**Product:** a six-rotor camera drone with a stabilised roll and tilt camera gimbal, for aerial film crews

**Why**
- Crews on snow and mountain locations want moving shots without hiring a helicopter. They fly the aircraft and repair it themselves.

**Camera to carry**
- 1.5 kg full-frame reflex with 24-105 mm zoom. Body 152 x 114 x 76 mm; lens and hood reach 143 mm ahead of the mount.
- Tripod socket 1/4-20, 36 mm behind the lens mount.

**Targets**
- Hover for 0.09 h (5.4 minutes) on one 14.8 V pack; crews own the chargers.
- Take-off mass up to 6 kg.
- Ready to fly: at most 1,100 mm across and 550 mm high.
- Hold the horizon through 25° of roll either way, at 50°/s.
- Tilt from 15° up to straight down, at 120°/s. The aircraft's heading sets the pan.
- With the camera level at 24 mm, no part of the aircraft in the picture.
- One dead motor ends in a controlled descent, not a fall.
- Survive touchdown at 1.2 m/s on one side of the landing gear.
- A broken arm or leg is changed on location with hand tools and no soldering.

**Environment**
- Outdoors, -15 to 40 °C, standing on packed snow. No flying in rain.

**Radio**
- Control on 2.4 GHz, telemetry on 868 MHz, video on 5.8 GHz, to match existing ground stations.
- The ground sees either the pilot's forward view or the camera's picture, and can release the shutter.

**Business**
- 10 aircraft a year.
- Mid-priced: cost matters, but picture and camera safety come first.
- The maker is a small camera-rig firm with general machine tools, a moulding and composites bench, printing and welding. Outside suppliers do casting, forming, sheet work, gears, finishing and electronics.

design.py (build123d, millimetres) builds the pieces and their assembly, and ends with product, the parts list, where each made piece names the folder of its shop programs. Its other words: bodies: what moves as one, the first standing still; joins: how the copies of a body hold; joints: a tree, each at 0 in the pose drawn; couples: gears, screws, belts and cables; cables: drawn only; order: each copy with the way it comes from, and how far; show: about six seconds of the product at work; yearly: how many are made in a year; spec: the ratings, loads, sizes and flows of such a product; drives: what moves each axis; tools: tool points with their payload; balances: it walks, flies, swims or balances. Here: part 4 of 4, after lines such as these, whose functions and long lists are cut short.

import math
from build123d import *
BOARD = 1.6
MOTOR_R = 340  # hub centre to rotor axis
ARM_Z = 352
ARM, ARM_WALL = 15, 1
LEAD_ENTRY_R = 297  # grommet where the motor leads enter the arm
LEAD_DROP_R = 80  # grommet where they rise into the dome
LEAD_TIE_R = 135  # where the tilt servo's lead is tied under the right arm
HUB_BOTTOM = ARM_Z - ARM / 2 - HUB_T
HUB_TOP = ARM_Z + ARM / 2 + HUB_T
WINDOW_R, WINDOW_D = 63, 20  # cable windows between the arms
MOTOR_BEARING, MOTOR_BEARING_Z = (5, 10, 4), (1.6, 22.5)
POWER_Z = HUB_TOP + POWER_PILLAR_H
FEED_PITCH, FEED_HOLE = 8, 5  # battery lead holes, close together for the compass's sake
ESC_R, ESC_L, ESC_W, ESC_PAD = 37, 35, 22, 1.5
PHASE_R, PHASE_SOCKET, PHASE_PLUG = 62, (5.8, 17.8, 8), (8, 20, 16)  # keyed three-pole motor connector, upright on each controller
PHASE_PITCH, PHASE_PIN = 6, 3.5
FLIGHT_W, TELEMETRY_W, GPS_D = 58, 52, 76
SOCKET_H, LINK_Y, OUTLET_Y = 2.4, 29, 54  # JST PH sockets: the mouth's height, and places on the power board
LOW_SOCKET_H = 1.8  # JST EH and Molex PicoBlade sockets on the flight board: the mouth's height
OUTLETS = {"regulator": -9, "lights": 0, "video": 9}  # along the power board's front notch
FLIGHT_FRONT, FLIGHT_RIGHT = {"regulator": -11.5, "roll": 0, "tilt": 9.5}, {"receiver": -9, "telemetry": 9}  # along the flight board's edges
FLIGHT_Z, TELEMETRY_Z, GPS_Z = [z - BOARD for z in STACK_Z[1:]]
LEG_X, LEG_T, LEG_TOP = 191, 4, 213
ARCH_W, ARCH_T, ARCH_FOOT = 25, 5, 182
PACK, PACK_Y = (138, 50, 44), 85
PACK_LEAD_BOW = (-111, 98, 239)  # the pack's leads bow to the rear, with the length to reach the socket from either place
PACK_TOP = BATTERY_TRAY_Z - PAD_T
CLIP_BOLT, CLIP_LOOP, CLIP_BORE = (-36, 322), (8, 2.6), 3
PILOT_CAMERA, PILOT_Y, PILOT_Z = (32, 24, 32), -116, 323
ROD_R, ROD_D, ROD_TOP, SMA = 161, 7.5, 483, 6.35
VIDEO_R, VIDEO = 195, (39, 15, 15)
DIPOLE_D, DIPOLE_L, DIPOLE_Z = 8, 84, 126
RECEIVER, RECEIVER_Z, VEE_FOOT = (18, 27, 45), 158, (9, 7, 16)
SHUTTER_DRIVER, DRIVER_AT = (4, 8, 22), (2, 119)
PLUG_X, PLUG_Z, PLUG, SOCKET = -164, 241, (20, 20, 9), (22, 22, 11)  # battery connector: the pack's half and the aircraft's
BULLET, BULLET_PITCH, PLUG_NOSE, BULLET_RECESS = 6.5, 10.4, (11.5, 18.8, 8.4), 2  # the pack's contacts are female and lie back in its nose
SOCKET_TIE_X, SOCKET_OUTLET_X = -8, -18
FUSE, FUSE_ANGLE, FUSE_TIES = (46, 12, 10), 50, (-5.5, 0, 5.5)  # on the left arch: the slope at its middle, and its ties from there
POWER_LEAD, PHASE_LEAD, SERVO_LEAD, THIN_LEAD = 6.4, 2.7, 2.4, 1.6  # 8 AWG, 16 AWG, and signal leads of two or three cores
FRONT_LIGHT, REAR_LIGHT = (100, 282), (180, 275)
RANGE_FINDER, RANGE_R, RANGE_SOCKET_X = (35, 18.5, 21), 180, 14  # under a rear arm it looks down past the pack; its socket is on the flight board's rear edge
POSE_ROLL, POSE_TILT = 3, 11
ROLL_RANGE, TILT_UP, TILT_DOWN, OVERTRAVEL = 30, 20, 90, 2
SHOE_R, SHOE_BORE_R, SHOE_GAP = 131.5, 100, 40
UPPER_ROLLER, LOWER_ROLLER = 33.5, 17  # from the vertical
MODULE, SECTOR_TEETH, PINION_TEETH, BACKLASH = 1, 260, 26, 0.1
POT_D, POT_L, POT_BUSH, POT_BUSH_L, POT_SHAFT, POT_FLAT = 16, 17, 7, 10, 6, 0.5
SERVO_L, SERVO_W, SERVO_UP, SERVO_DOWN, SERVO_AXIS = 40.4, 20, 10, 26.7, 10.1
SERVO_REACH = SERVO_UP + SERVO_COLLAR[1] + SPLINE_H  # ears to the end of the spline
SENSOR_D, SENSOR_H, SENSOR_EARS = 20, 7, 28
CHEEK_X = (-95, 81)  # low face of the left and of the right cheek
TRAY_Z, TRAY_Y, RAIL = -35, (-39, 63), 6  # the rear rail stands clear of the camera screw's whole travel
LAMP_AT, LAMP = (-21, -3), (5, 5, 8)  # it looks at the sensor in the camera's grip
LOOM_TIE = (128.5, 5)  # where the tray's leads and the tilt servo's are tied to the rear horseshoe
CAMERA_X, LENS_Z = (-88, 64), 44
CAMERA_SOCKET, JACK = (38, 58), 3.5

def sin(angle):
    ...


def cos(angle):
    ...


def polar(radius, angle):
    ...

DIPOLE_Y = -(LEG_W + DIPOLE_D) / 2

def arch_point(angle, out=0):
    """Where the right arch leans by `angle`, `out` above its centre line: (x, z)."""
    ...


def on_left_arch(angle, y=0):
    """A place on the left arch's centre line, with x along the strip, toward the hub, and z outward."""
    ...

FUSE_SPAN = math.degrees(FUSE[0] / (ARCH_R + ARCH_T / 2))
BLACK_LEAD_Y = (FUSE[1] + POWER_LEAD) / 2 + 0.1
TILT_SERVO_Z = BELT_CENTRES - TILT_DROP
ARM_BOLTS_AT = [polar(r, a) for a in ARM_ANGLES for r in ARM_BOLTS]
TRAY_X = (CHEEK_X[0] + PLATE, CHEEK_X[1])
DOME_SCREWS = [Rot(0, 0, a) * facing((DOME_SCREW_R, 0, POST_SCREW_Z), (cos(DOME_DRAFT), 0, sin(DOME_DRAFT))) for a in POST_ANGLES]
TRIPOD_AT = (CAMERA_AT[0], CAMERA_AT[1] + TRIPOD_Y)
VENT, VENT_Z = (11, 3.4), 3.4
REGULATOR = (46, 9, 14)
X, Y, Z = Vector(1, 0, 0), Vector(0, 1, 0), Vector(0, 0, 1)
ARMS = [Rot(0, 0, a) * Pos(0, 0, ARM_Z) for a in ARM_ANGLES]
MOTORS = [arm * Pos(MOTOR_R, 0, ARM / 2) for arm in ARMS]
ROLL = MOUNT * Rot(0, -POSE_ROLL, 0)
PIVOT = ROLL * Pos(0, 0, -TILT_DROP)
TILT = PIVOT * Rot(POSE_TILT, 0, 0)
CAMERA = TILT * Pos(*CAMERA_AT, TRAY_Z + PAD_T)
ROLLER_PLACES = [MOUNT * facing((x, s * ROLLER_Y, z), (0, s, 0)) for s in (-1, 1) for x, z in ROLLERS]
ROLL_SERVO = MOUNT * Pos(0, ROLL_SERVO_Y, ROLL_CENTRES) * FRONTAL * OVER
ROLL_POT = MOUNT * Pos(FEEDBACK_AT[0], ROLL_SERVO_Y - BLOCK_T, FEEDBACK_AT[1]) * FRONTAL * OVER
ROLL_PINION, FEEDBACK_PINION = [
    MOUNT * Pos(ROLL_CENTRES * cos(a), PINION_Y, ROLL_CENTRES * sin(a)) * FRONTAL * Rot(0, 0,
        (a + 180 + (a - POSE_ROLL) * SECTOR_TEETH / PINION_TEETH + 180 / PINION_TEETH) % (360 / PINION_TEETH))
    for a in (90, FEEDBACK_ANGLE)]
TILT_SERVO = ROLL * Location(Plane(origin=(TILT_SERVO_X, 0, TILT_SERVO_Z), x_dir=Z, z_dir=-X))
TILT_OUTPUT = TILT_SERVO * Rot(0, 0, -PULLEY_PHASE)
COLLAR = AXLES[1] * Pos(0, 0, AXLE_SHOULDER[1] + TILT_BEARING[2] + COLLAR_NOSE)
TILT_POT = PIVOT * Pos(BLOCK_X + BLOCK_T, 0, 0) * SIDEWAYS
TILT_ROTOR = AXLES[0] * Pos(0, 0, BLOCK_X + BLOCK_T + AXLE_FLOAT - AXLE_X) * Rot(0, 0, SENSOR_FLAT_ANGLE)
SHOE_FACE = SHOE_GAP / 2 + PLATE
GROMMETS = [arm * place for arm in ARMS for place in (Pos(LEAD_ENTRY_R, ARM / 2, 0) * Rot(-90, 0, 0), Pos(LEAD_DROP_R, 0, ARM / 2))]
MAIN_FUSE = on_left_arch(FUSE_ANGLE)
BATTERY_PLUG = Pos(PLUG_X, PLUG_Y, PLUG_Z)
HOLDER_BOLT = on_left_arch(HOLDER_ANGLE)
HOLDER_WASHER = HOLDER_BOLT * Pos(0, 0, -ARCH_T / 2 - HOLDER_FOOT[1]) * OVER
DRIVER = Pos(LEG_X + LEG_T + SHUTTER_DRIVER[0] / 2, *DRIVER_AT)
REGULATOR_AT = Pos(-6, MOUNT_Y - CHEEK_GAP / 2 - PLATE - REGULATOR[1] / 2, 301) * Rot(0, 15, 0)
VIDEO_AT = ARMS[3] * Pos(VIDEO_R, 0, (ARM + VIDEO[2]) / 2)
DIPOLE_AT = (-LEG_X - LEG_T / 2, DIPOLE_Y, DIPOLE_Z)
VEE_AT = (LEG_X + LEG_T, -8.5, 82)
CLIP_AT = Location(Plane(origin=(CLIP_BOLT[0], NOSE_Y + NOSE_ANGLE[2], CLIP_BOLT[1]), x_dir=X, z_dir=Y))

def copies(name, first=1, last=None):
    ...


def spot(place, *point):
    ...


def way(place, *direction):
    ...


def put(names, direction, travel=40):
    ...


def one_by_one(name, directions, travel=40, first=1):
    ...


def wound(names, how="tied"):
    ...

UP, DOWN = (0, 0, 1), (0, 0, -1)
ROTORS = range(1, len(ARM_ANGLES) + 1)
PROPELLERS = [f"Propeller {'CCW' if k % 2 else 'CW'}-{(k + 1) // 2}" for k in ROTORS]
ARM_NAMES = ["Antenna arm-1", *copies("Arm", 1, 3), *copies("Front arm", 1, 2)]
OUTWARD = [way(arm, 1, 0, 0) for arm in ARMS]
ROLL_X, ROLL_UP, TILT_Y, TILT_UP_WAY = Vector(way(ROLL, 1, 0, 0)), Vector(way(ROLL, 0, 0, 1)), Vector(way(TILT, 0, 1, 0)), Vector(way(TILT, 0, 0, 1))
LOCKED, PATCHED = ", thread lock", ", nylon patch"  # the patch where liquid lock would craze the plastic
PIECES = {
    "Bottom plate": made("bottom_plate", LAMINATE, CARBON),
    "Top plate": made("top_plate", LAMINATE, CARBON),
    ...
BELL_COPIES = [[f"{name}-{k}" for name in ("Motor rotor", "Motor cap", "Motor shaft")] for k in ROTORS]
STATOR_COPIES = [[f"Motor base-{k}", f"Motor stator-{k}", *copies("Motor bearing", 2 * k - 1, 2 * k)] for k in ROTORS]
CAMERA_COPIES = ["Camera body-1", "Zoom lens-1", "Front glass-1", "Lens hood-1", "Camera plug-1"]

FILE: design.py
BODIES = {
    "frame": ["Bottom plate-1"],
    **{f"rotor {k}": [*BELL_COPIES[k - 1], PROPELLERS[k - 1], *[f"{name}-{k}" for name in ("Propeller adapter", "Stud washer", "Stud nut")],
                      *copies("Adapter screw" + LOCKED, 3 * k - 2, 3 * k)] for k in ROTORS},
    "horseshoe": ["Front horseshoe-1", "Rear horseshoe-1", "Roll sector-1", *copies("Inner spacer", 1, 3), *copies("Outer spacer", 1, 4),
                  *copies("Front horseshoe screw" + LOCKED, 1, 13),
                  *copies("Rear horseshoe screw" + LOCKED, 1, 9), *copies("Sector screw" + LOCKED, 1, 4), "End block-1", "Stop block-1", "Stop pin-1",
                  *copies("Tilt bearing", 1, 2), "Tilt servo bracket-1",
                  "Tilt servo-1", *copies("Servo washer", 5, 8), *copies("Servo screw" + LOCKED, 5, 8), "Tilt belt-1", "Tilt potentiometer-1",
                  *copies("Potentiometer screw" + LOCKED, 1, 2), "Loom tie-1"],
    "tray": [*copies("Tray cheek", 1, 2), *copies("Tray rail", 1, 2), *copies("Rail screw" + LOCKED, 1, 4), "Camera tray-1", *copies("Tray screw" + LOCKED, 1, 4),
             "Stub axle-1", "Sensor axle-1", "Tilt wheel-1",
             *copies("Wheel screw" + LOCKED, 1, 3), *copies("Axle screw" + LOCKED, 1, 3), "Axle collar-1", f"Collar set screw{LOCKED}-1", *copies("Tilt bearing inner ring", 1, 2),
             "Tilt potentiometer rotor-1", f"Sensor set screw{LOCKED}-1",
             "Camera pad-1", "Spirit level-1", "Camera screw-1", "Shutter lamp-1", *CAMERA_COPIES],
    "roll pinion": ["Roll servo output-1", "Roll pinion-1", f"Pinion screw{LOCKED}-1"],
    "feedback pinion": ["Roll potentiometer shaft-1", "Feedback pinion-1", "Pinion set screw-1"],
    "tilt pulley": ["Tilt servo output-1", "Tilt pulley-1", f"Pulley screw{LOCKED}-1"],
    **{f"roller {k}": [f"Roller-{k}"] for k in range(1, len(ROLLER_PLACES) + 1)},
}

JOINS = [
    *[[f"Arm plug-{k}", ARM_NAMES[k - 1], "press"] for k in ROTORS],
    *[[f"Arm tie-{k}", ARM_NAMES[k - 1], "tie"] for k in ROTORS],
    *[[name, "Top plate-1", "press"] for name in copies("Arm nut", 1, len(ARM_BOLTS_AT))],
    *[[f"Roller inner ring-{k + n}", f"Roller tie-{k}", "press"] for k in (1, 2, 3, 4) for n in (0, 4)],
    *[[f"Speed controller-{k}", "Power board-1", "solder"] for k in ROTORS],
    *[[f"Motor plug-{k}", f"Speed controller-{k}", "press"] for k in ROTORS],  # held by its split pins
    *[[f"Controller {part}-{k}", f"Speed controller-{k}", "glue"] for k in ROTORS for part in ("heat sink", "capacitor")],  # the capacitor is soldered too
    ["Front glass-1", "Zoom lens-1", "glue"],
    ["Camera plug-1", "Camera body-1", "press"],  # held by the jack's contact springs
    *[[f"Post insert-{k + n}", f"Dome post-{k}", "press"] for k in (1, 2, 3) for n in (0, 3)],  # melted in with a hot tip
    *[[f"Leg-{k}", f"Skid-{k}", "glue"] for k in (1, 2)],
    *[[f"Battery strap-{k}", other, "tie"] for k in (1, 2) for other in ("Battery-1", "Battery tray-1")],
    *[[f"Fuse tie-{k}", other, "tie"] for k in (1, 2, 3) for other in ("Arch-2", "Main fuse-1")],
    *[["Socket tie-1", other, "tie"] for other in ("Socket holder-1", "Battery socket-1")],
    *[[f"Signal tie-{k}", "Arch-1", "tie"] for k in (1, 2)],
    *[[f"Safety tie-{k}", "Bottom plate-1", "tie"] for k in (1, 2)],
    ["Loom tie-1", "Rear horseshoe-1", "tie"], ["Lead tie-1", "Antenna arm-1", "tie"], ["Arm tape-1", "Antenna arm-1", "glue"],
    *[[tape, other, "glue"] for tape in ("Transmitter tape-1", "Coupling tape-1") for other in ("Video transmitter-1", "Arm-3")],
    *[["Receiver tape-1", other, "glue"] for other in ("Receiver-1", "Leg-1")],
    *[["Antenna tie-1", other, "tie"] for other in ("Video antenna-1", "Leg-2")],
    *[[f"Front light strip-{k}", f"Front arm-{k}", "glue"] for k in (1, 2)],
    *[[f"Rear light strip-{k}", f"Arm-{k}", "glue"] for k in (1, 2)],
    ["Receiver antenna-1", "Leg-1", "glue"], ["Servo regulator-1", "Saddle cheek-1", "glue"], ["Shutter driver-1", "Leg-1", "glue"],  # double-sided foam tape
    ["Range finder-1", "Arm-1", "glue"],  # the same tape
    ["Stop pin-1", "Stop block-1", "press"], ["Tilt bearing-1", "End block-1", "press"], ["Tilt bearing-2", "Stop block-1", "press"],
    ["Battery pad-1", "Battery tray-1", "glue"], ["Camera pad-1", "Camera tray-1", "glue"], ["Spirit level-1", "Camera tray-1", "glue"],
    ["Shutter lamp-1", "Tray cheek-1", "glue"],
]


def hinge(name, on, moves, place, axis=UP, **more):
    return {"name": name, "type": "hinge", "on": on, "moves": moves, "at": spot(place), "axis": way(place, *axis), **more}


JOINTS = [
    *[hinge(f"rotor {k}", "frame", f"rotor {k}", MOTORS[k - 1] * Pos(0, 0, MOTOR_BEARING_Z[1])) for k in ROTORS],
    hinge("roll", "frame", "horseshoe", ROLL, (0, 1, 0), range=[POSE_ROLL - ROLL_RANGE, POSE_ROLL + ROLL_RANGE]),
    hinge("tilt", "horseshoe", "tray", PIVOT, (1, 0, 0), range=[-POSE_TILT - TILT_UP, TILT_DOWN - POSE_TILT]),
    hinge("roll pinion", "frame", "roll pinion", ROLL_PINION, DOWN),
    hinge("feedback pinion", "frame", "feedback pinion", FEEDBACK_PINION, DOWN),
    hinge("tilt pulley", "horseshoe", "tilt pulley", TILT_OUTPUT * Pos(0, 0, SERVO_REACH), DOWN),
    *[hinge(f"roller {k}", "frame", f"roller {k}", Pos(place.position), (0, 1, 0)) for k, place in enumerate(ROLLER_PLACES, 1)],
]

COUPLES = [
    *[{"follows": name.lower(), "drive": "roll", "ratio": -SECTOR_TEETH / PINION_TEETH, "between": [name + "-1", "Roll sector-1"]}
      for name in ("Roll pinion", "Feedback pinion")],
    {"follows": "tilt pulley", "drive": "tilt", "between": ["Tilt pulley-1", "Tilt wheel-1"], "belt": "Tilt belt-1"},
    *[{"follows": f"roller {k}", "drive": "roll", "between": [f"Roller-{k}", "Front horseshoe-1" if k <= 4 else "Rear horseshoe-1"], "friction": True}
      for k in range(1, 9)],
]

LEG_STEPS = [[
    put(f"Skid-{k}", UP), put(f"Leg-{k}", UP), put(f"Leg stay-{k}", X * s), put(f"Stay bolt-{k}", -X * s), put(f"Stay nut-{k}", X * s), put(f"Skid screw-{k}", DOWN),
    {"put": [f"Skid nut-{k}"], "path": [[0, 0, 6], [0, 20, 0]]}] for k, s in ((1, 1), (2, -1))]

TRAY_STEPS = [
    put("Camera tray-1", TILT_UP_WAY), put(copies("Tray rail", 1, 2), -TILT_UP_WAY), put(copies("Tray screw" + LOCKED, 1, 4), TILT_UP_WAY),
    put("Tray cheek-1", -ROLL_X), put(copies("Rail screw" + LOCKED, 1, 2), -ROLL_X), put("Tray cheek-2", ROLL_X), put(copies("Rail screw" + LOCKED, 3, 4), ROLL_X),
    put("Stub axle-1", -ROLL_X), put(copies("Axle screw" + LOCKED, 1, 3), ROLL_X), put("Tilt wheel-1", ROLL_X), put("Sensor axle-1", ROLL_X),
    put(copies("Wheel screw" + LOCKED, 1, 3), -ROLL_X),
    put("Camera pad-1", TILT_UP_WAY), put("Spirit level-1", TILT_UP_WAY), put("Shutter lamp-1", ROLL_X),
    {"group": "stop block", "steps": [put("Stop block-1", -ROLL_X), put(["Tilt bearing-2", "Tilt bearing inner ring-2"], ROLL_X), put("Stop pin-1", ROLL_X)]},
    put("@stop block", -ROLL_X), put("Axle collar-1", -ROLL_X), put(f"Collar set screw{LOCKED}-1", way(COLLAR, 1, 0, 0)),
    {"group": "tilt servo", "steps": [put("Tilt servo bracket-1", ROLL_X), put(["Tilt servo-1", "Tilt servo output-1"], -ROLL_X, 60),
                                      put(copies("Servo washer", 5, 8), -ROLL_X), put(copies("Servo screw" + LOCKED, 5, 8), -ROLL_X),
                                      put("Tilt pulley-1", -ROLL_X), put(f"Pulley screw{LOCKED}-1", -ROLL_X)]},
    {"group": "end block", "steps": [put("End block-1", ROLL_X), put(["Tilt bearing-1", "Tilt bearing inner ring-1"], -ROLL_X)]},
    put("Rear horseshoe-1", Y, 90), put(copies("Rear horseshoe screw" + LOCKED, 1, 2), Y),
    put("@tilt servo", ROLL_X, 60), put(copies("Rear horseshoe screw" + LOCKED, 5, 6), Y),
    wound(["Tilt belt-1"], "wound"),  # the endless belt is slipped over the right axle while its end is still free
    put("@end block", ROLL_X), put(copies("Rear horseshoe screw" + LOCKED, 3, 4), Y),
    put(["Tilt potentiometer-1", "Tilt potentiometer rotor-1"], ROLL_X), put(copies("Potentiometer screw" + LOCKED, 1, 2), ROLL_X),
    put(f"Sensor set screw{LOCKED}-1", way(TILT_ROTOR, 1, 0, 0)),
    put(copies("Inner spacer", 1, 3), -Y), put(copies("Rear horseshoe screw" + LOCKED, 7, 9), Y),
    put("Roll sector-1", ROLL_UP, 60), put(copies("Outer spacer", 1, 4), -Y), put(copies("Sector screw" + LOCKED, 1, 4), Y),
    put("Front horseshoe-1", -Y, 60), put(copies("Front horseshoe screw" + LOCKED, 1, 13), -Y),
]

ROLLER_PAIRS = [{"group": f"rollers {k}", "steps": [
    put(f"Roller tie-{k}", UP), *[put([f"Roller-{n}", f"Roller inner ring-{n}"], side) for n, side in ((k, -Y), (k + 4, Y))]]} for k in (1, 2, 3, 4)]

SADDLE_STEPS = [
    *ROLLER_PAIRS[:2],
    {"group": "rear cheek", "steps": [
        put("Saddle cheek-2", Y), *[step for k in (3, 4) for step in (ROLLER_PAIRS[k - 1], put(f"@rollers {k}", -Y), put(f"Roller screw{LOCKED}-{k + 4}", Y))],
        *[step for k in (1, 2) for step in (put(f"Saddle beam-{k}", -Y), put(f"Beam screw{LOCKED}-{k + 2}", Y))]]},
    {"put": ["@rear cheek"], "path": [[0, 0, -4], [0, 70, 0]]},
    *[step for k, s in ((1, 1), (2, -1)) for step in (put(f"@rollers {k}", (-s * sin(UPPER_ROLLER), 0, cos(UPPER_ROLLER)), 15), put(f"Roller screw{LOCKED}-{k + 4}", Y))],
    put("Saddle cheek-1", -Y), put(copies("Roller screw" + LOCKED, 1, 4), -Y), put(copies("Beam screw" + LOCKED, 1, 2), -Y),
    {"group": "roll drive", "steps": [
        put("Roll servo bracket-1", Y), put(["Roll servo-1", "Roll servo output-1"], Y, 60), put(copies("Servo washer", 1, 4), Y),
        put(copies("Servo screw" + LOCKED, 1, 4), Y), put("Roll pinion-1", Y), put(f"Pinion screw{LOCKED}-1", Y),
        put(["Roll potentiometer-1", "Roll potentiometer shaft-1"], -Y), put("Potentiometer nut-1", Y), put("Feedback pinion-1", Y),
        put("Pinion set screw-1", way(FEEDBACK_PINION, 1, 0, 0)),
        put("Saddle top-1", UP), put(copies("Saddle screw" + LOCKED, 5, 6), UP), put(copies("Mount damper", 1, 4), UP),
        put(copies("Damper washer", 1, 4), DOWN), put(copies("Lower damper screw" + LOCKED, 1, 4), DOWN)]},
    put("@roll drive", UP, 60), put(copies("Saddle screw" + LOCKED, 1, 4), UP), put("Servo regulator-1", -Y),
]

ARM_FIXINGS = [steps for side in (1, 2) for steps in (
    [put(f"Arch-{side}", DOWN), put(copies("Arch bolt" + LOCKED, 2 * side - 1, 2 * side), DOWN)],
    *[[put(copies(name, first, first + 1), DOWN) for name in ("Arm washer", "Arm bolt" + LOCKED)] for first in (4 * side - 3, 4 * side - 1)])]

ORDER = [
    put("Bottom plate-1", UP), put(copies("Battery pillar", 1, 4), DOWN), put(copies("Battery pillar screw" + LOCKED, 1, 4), UP),
    put(copies("Hub pillar", 1, 4), UP), put(copies("Pillar screw" + LOCKED, 1, 4), DOWN),
    {"group": "nose", "steps": [put("Nose angle-1", Y), put("Camera yoke-1", -Y), put(copies("Yoke bolt", 1, 2), -Y), put(copies("Yoke nut", 1, 2), Y),
                                put("Cable clip-1", Y), put("Clip bolt-1", -Y), put("Clip nut-1", Y)]},
    put("@nose", DOWN), put(copies("Nose bolt", 1, 2), UP), put(copies("Nose nut", 1, 2), DOWN),
    {"group": "top plate", "steps": [put("Top plate-1", UP), put(copies("Arm nut", 1, len(ARM_BOLTS_AT)), UP), *[step for k, screw in enumerate(DOME_SCREWS, 1) for step in (
        {"group": f"post {k}", "steps": [put(f"Dome post-{k}", UP), put(f"Post insert-{k}", DOWN), put(f"Post insert-{k + 3}", way(screw, 0, 0, 1))]},
        put(f"@post {k}", UP), put(f"Post screw{LOCKED}-{k}", DOWN))]]},
    put("@top plate", UP), put(copies("Board pillar", 1, 4), UP),
    *[step for k in ROTORS for step in (
        {"group": f"arm {k}", "steps": [put(ARM_NAMES[k - 1], UP), *[put(f"Grommet-{n}", way(GROMMETS[n - 1], *UP), 10) for n in (2 * k - 1, 2 * k)],
                                        put(copies("Arm sleeve", 2 * k - 1, 2 * k), UP), put(STATOR_COPIES[k - 1] + BELL_COPIES[k - 1], UP),
                                        put(copies("Motor screw" + LOCKED, 2 * k - 1, 2 * k), DOWN),
                                        put(f"Arm plug-{k}", OUTWARD[k - 1]), wound([f"Arm tie-{k}"]), put(f"Propeller adapter-{k}", UP),
                                        put(copies("Adapter screw" + LOCKED, 3 * k - 2, 3 * k), UP)]},
        put(f"@arm {k}", OUTWARD[k - 1], 80), *ARM_FIXINGS[k - 1])],
    {"group": "mount", "steps": TRAY_STEPS + SADDLE_STEPS},
    put("@mount", DOWN, 80), put(copies("Upper damper screw" + LOCKED, 1, 4), UP), wound(copies("Safety tie", 1, 2)),
    *[step for k, s in ((1, 1), (2, -1)) for step in (
        {"group": f"leg {k}", "steps": LEG_STEPS[k - 1]}, put(f"@leg {k}", DOWN, 60), put(copies("Leg washer", 2 * k - 1, 2 * k), -X * s, 10),
        put(copies("Leg bolt", 2 * k - 1, 2 * k), -X * s, 25), put(copies("Leg nut", 2 * k - 1, 2 * k), X * s))],
    put("Battery tray-1", Y, 80), put(copies("Battery tray screw" + LOCKED, 1, 4), DOWN, 15), put("Battery pad-1", Y, 80),
    put("Pilot camera-1", -Y), *one_by_one("Pilot camera screw" + PATCHED, [-X, X]),
    put("Video transmitter-1", UP), wound(["Transmitter tape-1", "Coupling tape-1"], "wound"), put("Video antenna-1", -Y), wound(["Antenna tie-1"]),
    put(["Receiver-1", "Receiver antenna-1", "Shutter driver-1"], X), wound(["Receiver tape-1", "Arm tape-1"], "wound"),
    put("Antenna socket-1", UP), put("Antenna nut-1", DOWN, 10), put("Rod antenna-1", UP),
    put("Range finder-1", DOWN), put(copies("Front light strip", 1, 2), DOWN), *one_by_one("Rear light strip", [way(ARMS[1], 0, -1, 0), way(ARMS[2], 0, 1, 0)]),
    {"group": "power board", "steps": [put("Power board-1", UP), *[put([f"{name}-{k}"
        for name in ("Speed controller", "Controller heat sink", "Controller capacitor")], UP) for k in ROTORS],
                                       put(copies("Board damper", 1, 4), UP), put(copies("Board damper nut", 1, 4), DOWN)]},
    put("@power board", UP), put(copies("Board screw" + LOCKED, 1, 4), UP), put(copies("Motor plug", 1, 6), UP),
    put(copies("Stack pillar", 1, 4), UP), put("Flight board-1", UP),
    put(copies("Stack pillar", 5, 8), UP),
    put("Telemetry radio-1", UP), put(copies("Top pillar", 1, 4), UP), put("GPS and compass-1", UP), put(copies("Stack screw", 1, 4), UP),
    put("Dome-1", UP, 110), *one_by_one("Dome screw" + PATCHED, [way(place, 0, 0, 1) for place in DOME_SCREWS]),
    {"put": CAMERA_COPIES, "path": [list(TILT_UP_WAY * 10), list(TILT_Y * 240)]}, put("Camera screw-1", -TILT_UP_WAY, 15),
    put("Socket holder-1", way(HOLDER_WASHER, *UP), 15), put("Holder bolt-1", way(HOLDER_BOLT, *UP)), put("Holder washer-1", way(HOLDER_WASHER, *UP), 15),
    put("Holder nut-1", way(HOLDER_WASHER, *UP), 15), put("Battery socket-1", UP, 10), put("Main fuse-1", way(MAIN_FUSE, *UP), 10),
    wound(["Socket tie-1", *copies("Fuse tie", 1, 3), *copies("Signal tie", 1, 2), "Loom tie-1", "Lead tie-1"]),
    put(["Battery-1", "Balancer lead-1"], Y, 80), wound(copies("Battery strap", 1, 2)),
    put(PROPELLERS, UP), put(copies("Stud washer", 1, 6), UP), put(copies("Stud nut", 1, 6), UP),
    put("Battery plug-1", X, 20),  # last, so that no motor starts under a hand
]


def cable(d, colour, *stations):
    """A cable that rounds each corner of its way. Among the points, a name is the body that holds the next ones, and a number their largest bend radius."""
    body, bend, corners = "frame", 200, []
    for station in stations:
        if isinstance(station, str):
            body = station
        elif isinstance(station, (int, float)):
            bend = station
        else:
            corners.append((body, Vector(station), bend))
    legs = [b[1] - a[1] for a, b in zip(corners, corners[1:])]
    turns = [0, *[math.tan(math.radians(a.get_angle(b)) / 2) for a, b in zip(legs, legs[1:])], 0]
    points = [(*corners[0][:2], legs[0])]
    for k, (body, corner, bend) in enumerate(corners[1:-1], 1):
        radius = min(max(bend, 3 / turns[k]), *[legs[i].length / (turns[i] + turns[i + 1]) for i in (k - 1, k)])
        before, after = legs[k - 1].normalized(), legs[k].normalized()
        crown = corner + (after - before).normalized() * radius * (math.hypot(1, turns[k]) - 1)
        points += [(body, corner - before * radius * turns[k], before), *[(body, crown, before + after)] * (turns[k] > 0.4),
                   (body, corner + after * radius * turns[k], after)]
    points.append((*corners[-1][:2], legs[-1]))
    points = [p for p, later in zip(points, points[1:]) if (later[1] - p[1]).length > 0.3] + points[-1:]
    return {"d": d, "finish": colour + " plastic", "through": [[body, [round(v, 2) for v in at], [round(v, 4) for v in heading.normalized()]] for body, at,
        heading in points]}


def on(place, *points):
    return [spot(place, *point) for point in points]


def along_arch(side, y, out, angles):
    """Points beside an arch, `out` above its centre line."""
    return [(side * x, y, z) for x, z in (arch_point(a, out) for a in angles)]


def phase_lead(arm, k, colour):
    """From the motor's vent, through the arm and up to its plug on the speed controller; k is -1, 0 or 1."""
    step, high, beside = k * (PHASE_LEAD + 0.1), ARM / 2 + VENT_Z, ARM / 2 - ARM_WALL - PHASE_LEAD / 2 - 0.2
    u, v = polar(0.6 * PHASE_LEAD, 120 * k)  # the three lie in a triangle in each grommet
    plug, bend = POWER_Z + 2 * BOARD + ESC_PAD + PHASE_PLUG[2] - ARM_Z, 9.4
    vent = [(MOTOR_R - (r - step) * cos(45), (r + step) * sin(45), high) for r in (10, 26)]
    entry = [(LEAD_ENTRY_R + u, y, -v) for y in (19 + k, -4.2)]
    inside = [(LEAD_ENTRY_R - 40, -beside, -step), (ROD_R - 10, -beside, -step), (ROD_R - 45, v, u - 4)]
    rise = [(LEAD_DROP_R + u, v, u - 4), (LEAD_DROP_R + min(u, 0), v, plug + bend)]
    return cable(PHASE_LEAD, colour, bend, *on(arm, *vent, *entry, *inside, *rise, *[(PHASE_R, k * PHASE_PITCH, z) for z in (plug + bend, plug)]))


POWER_MOUTH, FLIGHT_MOUTH, FLIGHT_EDGE = POWER_Z + BOARD + SOCKET_H, FLIGHT_Z + BOARD + SOCKET_H, FLIGHT_W / 2
LOW_MOUTH = FLIGHT_Z + BOARD + LOW_SOCKET_H
TELEMETRY_MOUTH, RISER_Y, UNDER_HUB = TELEMETRY_Z + BOARD + 2.5, -WINDOW_R - 3, HUB_BOTTOM - 20
RECEIVER_TOP, EDGE_Y, SERVO_LOOM_Y = RECEIVER_Z + RECEIVER[2] / 2, ARCH_W / 2 + 0.7, (SHOE_GAP - SERVO_LEAD) / 2 - 0.05
RADIO_CORES = [(-1, "grey"), (0, "#7a1c14"), (1, "black")]  # signal, 5 V and ground
VIDEO_PLUG = spot(VIDEO_AT, -VIDEO[0] / 2 - 12, 0, 0.5)
REGULATOR_IN, REGULATOR_OUT = [on(REGULATOR_AT, (s * REGULATOR[0] / 2, 0, 0), (s * (REGULATOR[0] / 2 + 14), 0, 0)) for s in (-1, 1)]


def beside_fuse(s, x):
    """The red (s = -1) or the black (s = 1) lead at the fuse's lower (x < 0) or upper end, and |x| further along its line."""
    end = on_left_arch(FUSE_ANGLE + math.copysign(FUSE_SPAN / 2, x), BLACK_LEAD_Y + (s - 1) * FEED_PITCH / 2)
    return on(end, *[(along, 0, (ARCH_T + POWER_LEAD) / 2 + 0.1) for along in (0, x)])


def to_fuse(s):
    """From the top of the battery socket, round the arch's rear edge to its outer face."""
    return [*on(BATTERY_PLUG, *[(SOCKET_OUTLET_X, s * BULLET_PITCH / 2, SOCKET[2] / 2 + z) for z in (0, 28)]), *beside_fuse(s, -14)[::-1]]


def through_loom_tie(dx):
    """Up along the back of the rear horseshoe."""
    return on(ROLL, *[(LOOM_TIE[0] + dx, SHOE_FACE + SERVO_LEAD / 2 + 0.05, LOOM_TIE[1] + z) for z in (-35, 30)])


def under_the_hub(y, lift):
    """From the right arch's rear edge to the video transmitter's plug."""
    return [*along_arch(1, y, lift, (2, 12, 20, 27, 35, 43, 51, 57)), 14, (102, y + 1, 328 + lift), (72, -14 + lift, 332 + lift), (-76, -14 + lift, 332 + lift),
            (-116, -22 + lift, 330 + lift), (-134, -22 + 1.5 * lift, 360), (-148, -3 + 1.5 * lift, 369.5), (VIDEO_PLUG[0], -3 + 1.5 * lift, 369.5)]


def to_outlet(name, x, y, shift=0):
    """Up through the front window into a socket of the power board."""
    return [(x, y, HUB_TOP - 2), (OUTLETS[name] + shift, y - 1, POWER_MOUTH), (OUTLETS[name] + shift, -OUTLET_Y, POWER_MOUTH)]


def to_flight_board(name, x, mouth=FLIGHT_MOUTH):
    """Up through the front window into a socket of the flight board."""
    return [12, (x, RISER_Y, UNDER_HUB + 6), 30, (x, RISER_Y, FLIGHT_MOUTH - 14), (FLIGHT_FRONT[name], -FLIGHT_EDGE - 20, mouth),
            (FLIGHT_FRONT[name], -FLIGHT_EDGE, mouth)]


# Supply rails
#   Pack, 14.8 V, about 60 A in hover and 171 A at full power: pack (198 A) > 200 A connector (the main switch) > 175 A fuse in the red lead > power board.
#     The 8 AWG leads lie together all the way and are twisted under the hub, so that their field stays off the compass.
#     Six 40 A speed controllers are soldered to that board; each feeds its motor (28 A peak) by a plug and three 16 AWG leads, and senses it through them.
#     Fused outlets: servo regulator 2 A, lights 0.5 A, video transmitter and pilot camera 0.5 A, flight board 0.5 A.
#   Servo rail, 6 V, 5 A: regulator > flight board > roll and tilt servo (2 A peak each), with their pulses in the same three-core leads.
#     Each servo feeds and reads its own potentiometer.
#   Logic rail, 5 V, 1 A: converter on the flight board > receiver, telemetry radio, range finder, GPS and compass; 3.3 V for controller, gyros and barometer.
#     The receiver feeds and triggers the shutter driver beside it. Only that driver's 40 mA outlet crosses the mount's axes, to the lamp.
#     Each rail has plugs of its own on the flight board: JST PH of 3 poles for the servos, 5 for the receiver (the middle three used), 6 for GPS and
#     compass and 8 for the power board, a JST EH of 4 (two 3 A contacts a pole) for the servo regulator, and a Molex PicoBlade of 4 for the telemetry radio
#     and another for the range finder.
#   The video transmitter feeds the pilot camera with 12 V, and sends its signal or that of the reflex camera, which has a cell of its own.
#     A receiver channel chooses between them, by a lead of signal and ground.
#   The pack has no cut-off, which would drop the aircraft: the flight board watches its voltage and sounds a buzzer, and it is taken off to be charged.
#   The flight board sends six throttle pulses through the link ribbon and the power board. The pilot disarms by radio; the axes have no brakes.
#   From 35 degrees down the lens hangs below the skids: the flight board levels the camera in a descent under 3 m, on a low pack and when the radio is lost.
#     The range finder measures the 3 m. For filming, forward lean is capped at 8 degrees, less half a degree for each degree of sideways lean.
#   The loops across the roll and the tilt axis hang free between their ties; each is drawn as if its parts moved with the nearest body
CABLES = [
    *[phase_lead(arm, k, colour) for arm in ARMS for k, colour in ((-1, "red"), (0, "yellow"), (1, "black"))],
    *[cable(POWER_LEAD, colour, *[(-PACK[0] / 2 - x, PACK_Y - 14 + 4 * s, PACK_TOP - PACK[2] + 6 - 2 * s) for x in (0, 13 - 2 * s)],
            Vector(PACK_LEAD_BOW) + Vector(-5, 9, -2) * s,
            *on(BATTERY_PLUG, *[(PLUG[0] + x, s * BULLET_PITCH / 2, 0) for x in (21 - s, 0)])) for s, colour in ((-1, "red"), (1, "black"))],
    cable(POWER_LEAD, "red", *to_fuse(-1)),
    cable(POWER_LEAD, "red", *beside_fuse(-1, 8), (-107, 12, 343), (-85, 27, 336), (-64, 0, 330), (-37, 3, 326), (-12, -2, 325),
          *[(0, FEED_PITCH / 2, POWER_Z - z) for z in (4, 0)]),
    cable(POWER_LEAD, "black", *to_fuse(1)[:-1], *along_arch(-1, BLACK_LEAD_Y, (ARCH_T + POWER_LEAD) / 2 + 1, [FUSE_ANGLE]), beside_fuse(1, 8)[1],
          (-109, 19, 341), (-84, 36, 338), (-60, 6, 327), (-37, 11, 328), (-11, -8, 341), *[(0, -FEED_PITCH / 2, POWER_Z - z) for z in (15, 0)]),
    cable(1.2, "grey", (0, LINK_Y, POWER_Z + BOARD + 6), (0, LINK_Y, FLIGHT_Z - 9), (0, FLIGHT_EDGE + 13, FLIGHT_Z - 7), (0, FLIGHT_EDGE + 13, FLIGHT_MOUTH),
          (0, FLIGHT_EDGE, FLIGHT_MOUTH)),
    *[cable(1.5, "#c9bfa8", (-FLIGHT_EDGE, y, FLIGHT_MOUTH), (-52, y, FLIGHT_MOUTH), (-52, y, GPS_Z - 2.5), (2 - GPS_D / 2, y, GPS_Z - 2.5))
      for y in (-4, -2.4, -0.8, 0.8, 2.4, 4)],
    cable(2.2, "#8a4a2a", (TELEMETRY_W / 2, FLIGHT_RIGHT["telemetry"], TELEMETRY_MOUTH),
          *[(42, FLIGHT_RIGHT["telemetry"], z) for z in (TELEMETRY_MOUTH, LOW_MOUTH)], (FLIGHT_EDGE, FLIGHT_RIGHT["telemetry"], LOW_MOUTH)),
    cable(1.8, "black", (TELEMETRY_W / 2, -9, TELEMETRY_MOUTH), (46, -9, TELEMETRY_MOUTH), (58, -29, 398), 9, (58, -29, ARM_Z), 30, (108, -26, ARM_Z),
          (140, -8, 329), (ROD_R, 0, 326), (ROD_R, 0, ARM_Z - ARM / 2 - 5)),
    *[cable(1.2, colour, *[(203 + 1.3 * k, y, RECEIVER_TOP + z) for y, z in ((-11, 0), (-13.5, 12))],
            *along_arch(1, -EDGE_Y, 1.25 * k, (0, 12, 20, 27, 35, 43, 51, 57)), 10,
            (96, -46, ARM_Z + 1.3 * k), (55 - 1.3 * k, -37, ARM_Z + 1.3 * k),
            20, (55 - 1.3 * k, -37, FLIGHT_MOUTH - 4), *[(x, FLIGHT_RIGHT["receiver"] - 2 * k, FLIGHT_MOUTH) for x in (44 - 1.3 * k, FLIGHT_EDGE)])
      for k, colour in RADIO_CORES],
    cable(1.2, "grey", (LEG_X + LEG_T + 2, VEE_AT[1], RECEIVER_Z - RECEIVER[2] / 2), (LEG_X + LEG_T + 2, VEE_AT[1], VEE_AT[2] + VEE_FOOT[2] / 2)),
    cable(SERVO_LEAD, "#4a4b4e", *REGULATOR_IN, (-40, -66, 331), (-6, -62, 331), *to_outlet("regulator", -6, -63)),
    cable(SERVO_LEAD, "white", *REGULATOR_OUT, (44, -66, 300), (34, -66, UNDER_HUB), *to_flight_board("regulator", -3.5, LOW_MOUTH)),
    cable(SERVO_LEAD, "black", *on(ROLL_SERVO, (SERVO_AXIS, 0, -22), (SERVO_AXIS + 11, 0, -22)), (21, -50, UNDER_HUB - 3), *to_flight_board("roll", 0)),
    cable(THIN_LEAD, "grey", *on(ROLL_POT, *[(x, -POT_D / 2 - 1.5, -8.5) for x in (-1, -11)]), *on(ROLL_SERVO, *[(SERVO_AXIS + x, 0, -14.5) for x in (8, 0)])),
    cable(SERVO_LEAD, "black", "horseshoe", *on(TILT_SERVO, (SERVO_AXIS, 0, -22), (SERVO_AXIS + 9.5, 0, -22)),
          *on(ROLL, (LOOM_TIE[0] + 1, SERVO_LOOM_Y, TILT_SERVO_Z + SERVO_AXIS + 9.5), (LOOM_TIE[0], SERVO_LOOM_Y, LOOM_TIE[1] - 62)),
          "frame", (184, -22, 104), (192, -17, 170), *along_arch(1, -EDGE_Y - 2, 0, (0, 19)), (236, -17, 250), (240, -17, 305), (205, -16, 338),
          *[(LEAD_TIE_R + x, -5, ARM_Z - (ARM + SERVO_LEAD) / 2 - 0.05) for x in (28, -24)], (88, -32, 336), (60, -70, 335), (30, -69, UNDER_HUB + 8),
          *to_flight_board("tilt", 3.5)),
    cable(THIN_LEAD, "black", "horseshoe", *on(TILT_POT, (0, SENSOR_D / 2 + 2, SENSOR_H / 2), (0, SENSOR_D / 2 + 8, SENSOR_H / 2)),
          *on(TILT_SERVO, (SERVO_AXIS - SERVO_L - 9, 0, -20), (SERVO_AXIS - SERVO_L, 0, -20))),
    cable(SERVO_LEAD, "black", spot(VIDEO_AT, 4, VIDEO[1] / 2, 0), spot(VIDEO_AT, 4, VIDEO[1] / 2 + 11, 0), (-203, -18, 338), (-184, -20, 325), (-149, -28, 330),
          (-118, -50, 338), (-90, -78, 336), (-50, -70, 336), (-30, -55, 328), 12, (5, -60, 328), *to_outlet("video", 5.5, -63)),
    cable(3, "#4a4b4e", (0, PILOT_Y + 7, PILOT_Z - PILOT_CAMERA[2] / 2), (0, PILOT_Y + 7, 294), 11, *[spot(CLIP_AT, CLIP_LOOP[0], y, CLIP_LOOP[1]) for y in (28, -16)], 40,
          (-56, -76, 334), (-92, -74, 340), (-76, -72, 310), (-96, -72, 295),
          (-122, -66, 308), (-138, -36, 342), (-142, 20, 342), (-142, 20, 364), (-148, 2, 365), (VIDEO_PLUG[0], 2, 365)),
    cable(2.8, "black", spot(VIDEO_AT, VIDEO[0] / 2 + 23, 0, 0), (-252, -6, 367), (-273, -19, 348), (-273, -16, 310), (-245, -17, 268), (-212, -20, 238),
          (DIPOLE_AT[0], DIPOLE_Y, 222), (DIPOLE_AT[0], DIPOLE_Y, DIPOLE_Z + DIPOLE_L)),
    cable(SERVO_LEAD, "black", "tray", *on(CAMERA, *[(CAMERA_X[1] + 7, CAMERA_SOCKET[0] + y, CAMERA_SOCKET[1]) for y in (7, 40)]), spot(TILT, 72, 84, -35),
          "horseshoe", 25, spot(PIVOT, 122, 65, -48), *through_loom_tie(-1.3), spot(ROLL, 150, 82, 45),
          "frame", 200, (197, 80, 192), (197.5, EDGE_Y + 0.6, 192), *under_the_hub(EDGE_Y + 0.6, 0)),
    cable(1.4, "grey", *[(203, y, RECEIVER_TOP + z) for y, z in ((11, 0), (EDGE_Y + 2.5, 14))], *under_the_hub(EDGE_Y + 2.5, 1.7)),
    *[cable(1.2, colour, *on(DRIVER, *[(0, 1.3 * k, z) for z in (SHUTTER_DRIVER[2] / 2, RECEIVER_Z - RECEIVER[2] / 2 - DRIVER_AT[1])])) for k, colour in RADIO_CORES],
    cable(1.4, "black", "tray", 5, *on(TILT, (TRAY_X[0], *LAMP_AT), (CHEEK_X[0] - 3, *LAMP_AT), (CHEEK_X[0] - 3, -21, -30), (-103, -23, -53), (-50, -20, -47), (60, 64, -47)),
          "horseshoe", 30, spot(PIVOT, 126, 58, -54), *through_loom_tie(1.5), spot(ROLL, 160, 72, 56),
          "frame", (205, 66, 215), 8, *along_arch(1, EDGE_Y + 2.3, -1.4, (24, 14, 1)), *[(DRIVER.position.X, EDGE_Y + 2.3, z) for z in (185, 102)],
          *on(DRIVER, (0, 0, -17), (0, 0, -SHUTTER_DRIVER[2] / 2))),
    *[cable(THIN_LEAD, "red", 7, *on(arm, (FRONT_LIGHT[0] + 2, 3 * s, -ARM / 2 - 0.9), (FRONT_LIGHT[0] + 2, 16 * s, -ARM / 2 - 0.9), (92, 27 * s, 0)),
            (-2 * s, -WINDOW_R + 2, ARM_Z), *to_outlet("lights", -2 * s, -WINDOW_R + 2, -2 * s)[1:])
      for arm, s in zip(ARMS[4:], (1, -1))],
    *[cable(THIN_LEAD, "red", 8, *on(arm, (REAR_LIGHT[0], 8.5 * s, 0), (142, 9.5 * s, 0), (130, 12 * s, -11), (116, -12 * s, -11), (102, -16 * s, 0)),
            (-2 * s, WINDOW_R + 2, ARM_Z), (-2 * s, WINDOW_R + 2, POWER_MOUTH),
            (-2 * s, OUTLET_Y, POWER_MOUTH)) for arm, s in zip(ARMS[1:3], (-1, 1))],
    cable(THIN_LEAD, "grey", 8, *on(ARMS[1], *[(RANGE_R - RANGE_FINDER[0] / 2 - x, 0, -ARM / 2 - 9) for x in (0, 14)]),
          (0, 106, ARM_Z - 2), (0, WINDOW_R + 7, ARM_Z - 2), (0, WINDOW_R + 7, FLIGHT_MOUTH - 14),
          (RANGE_SOCKET_X, FLIGHT_EDGE + 20, LOW_MOUTH), (RANGE_SOCKET_X, FLIGHT_EDGE, LOW_MOUTH)),
]


def spinning(turns):
    return {f"rotor {k}": 360 * turns * (1 if k % 2 else -1) for k in ROTORS}


product = {
    "name": "Hexacopter camera drone with roll and tilt gimbal",
    "yearly": 10,
    "balances": True,
    "pieces": PIECES,
    "bodies": BODIES,
    "joins": JOINS,
    "joints": JOINTS,
    "couples": COUPLES,
    "drives": [
        *[{"joint": f"rotor {k}", "by": [f"Motor stator-{k}", f"Motor rotor-{k}"], "rated": 0.2, "peak": 0.35, "speed": 8000 * 6} for k in ROTORS],
        # a servo bears a third of its 1 N m for good, through 10:1 in roll and 4:1 in tilt
        {"joint": "roll", "by": ["Roll servo-1", "Roll servo output-1"], "rated": 3, "peak": 8, "speed": 60},
        {"joint": "tilt", "by": ["Tilt servo-1", "Tilt servo output-1"], "rated": 1.25, "peak": 3.5, "speed": 150},
    ],
    "tools": [{"on": "Camera tray-1", "at": spot(TILT, *TRIPOD_AT, TRAY_Z), "payload_kg": 1.5}],
    "cables": CABLES,
    "order": ORDER,
    "show": [
        {"move": {**spinning(2), "tilt": -28}, "seconds": 1.5, "steady": True},
        {"move": {**spinning(4), "roll": 27}, "seconds": 1.5, "steady": True},
        {"move": {**spinning(7), "roll": -21}, "seconds": 2, "steady": True},
        {"move": {**spinning(9), "roll": 3, "tilt": 12}, "seconds": 1.5, "steady": True},
    ],
    # take-off mass with the camera, and power, time and rotor speed in hover, are estimates
    "spec": {"grams": 4900, "volts": 14.8, "watts": 850, "run_hours": 0.09, "use": "outdoor", "celsius": [-15, 40], "rpm": 5600,
             "mates": [["Camera screw-1", "1/4-20"]]},
}
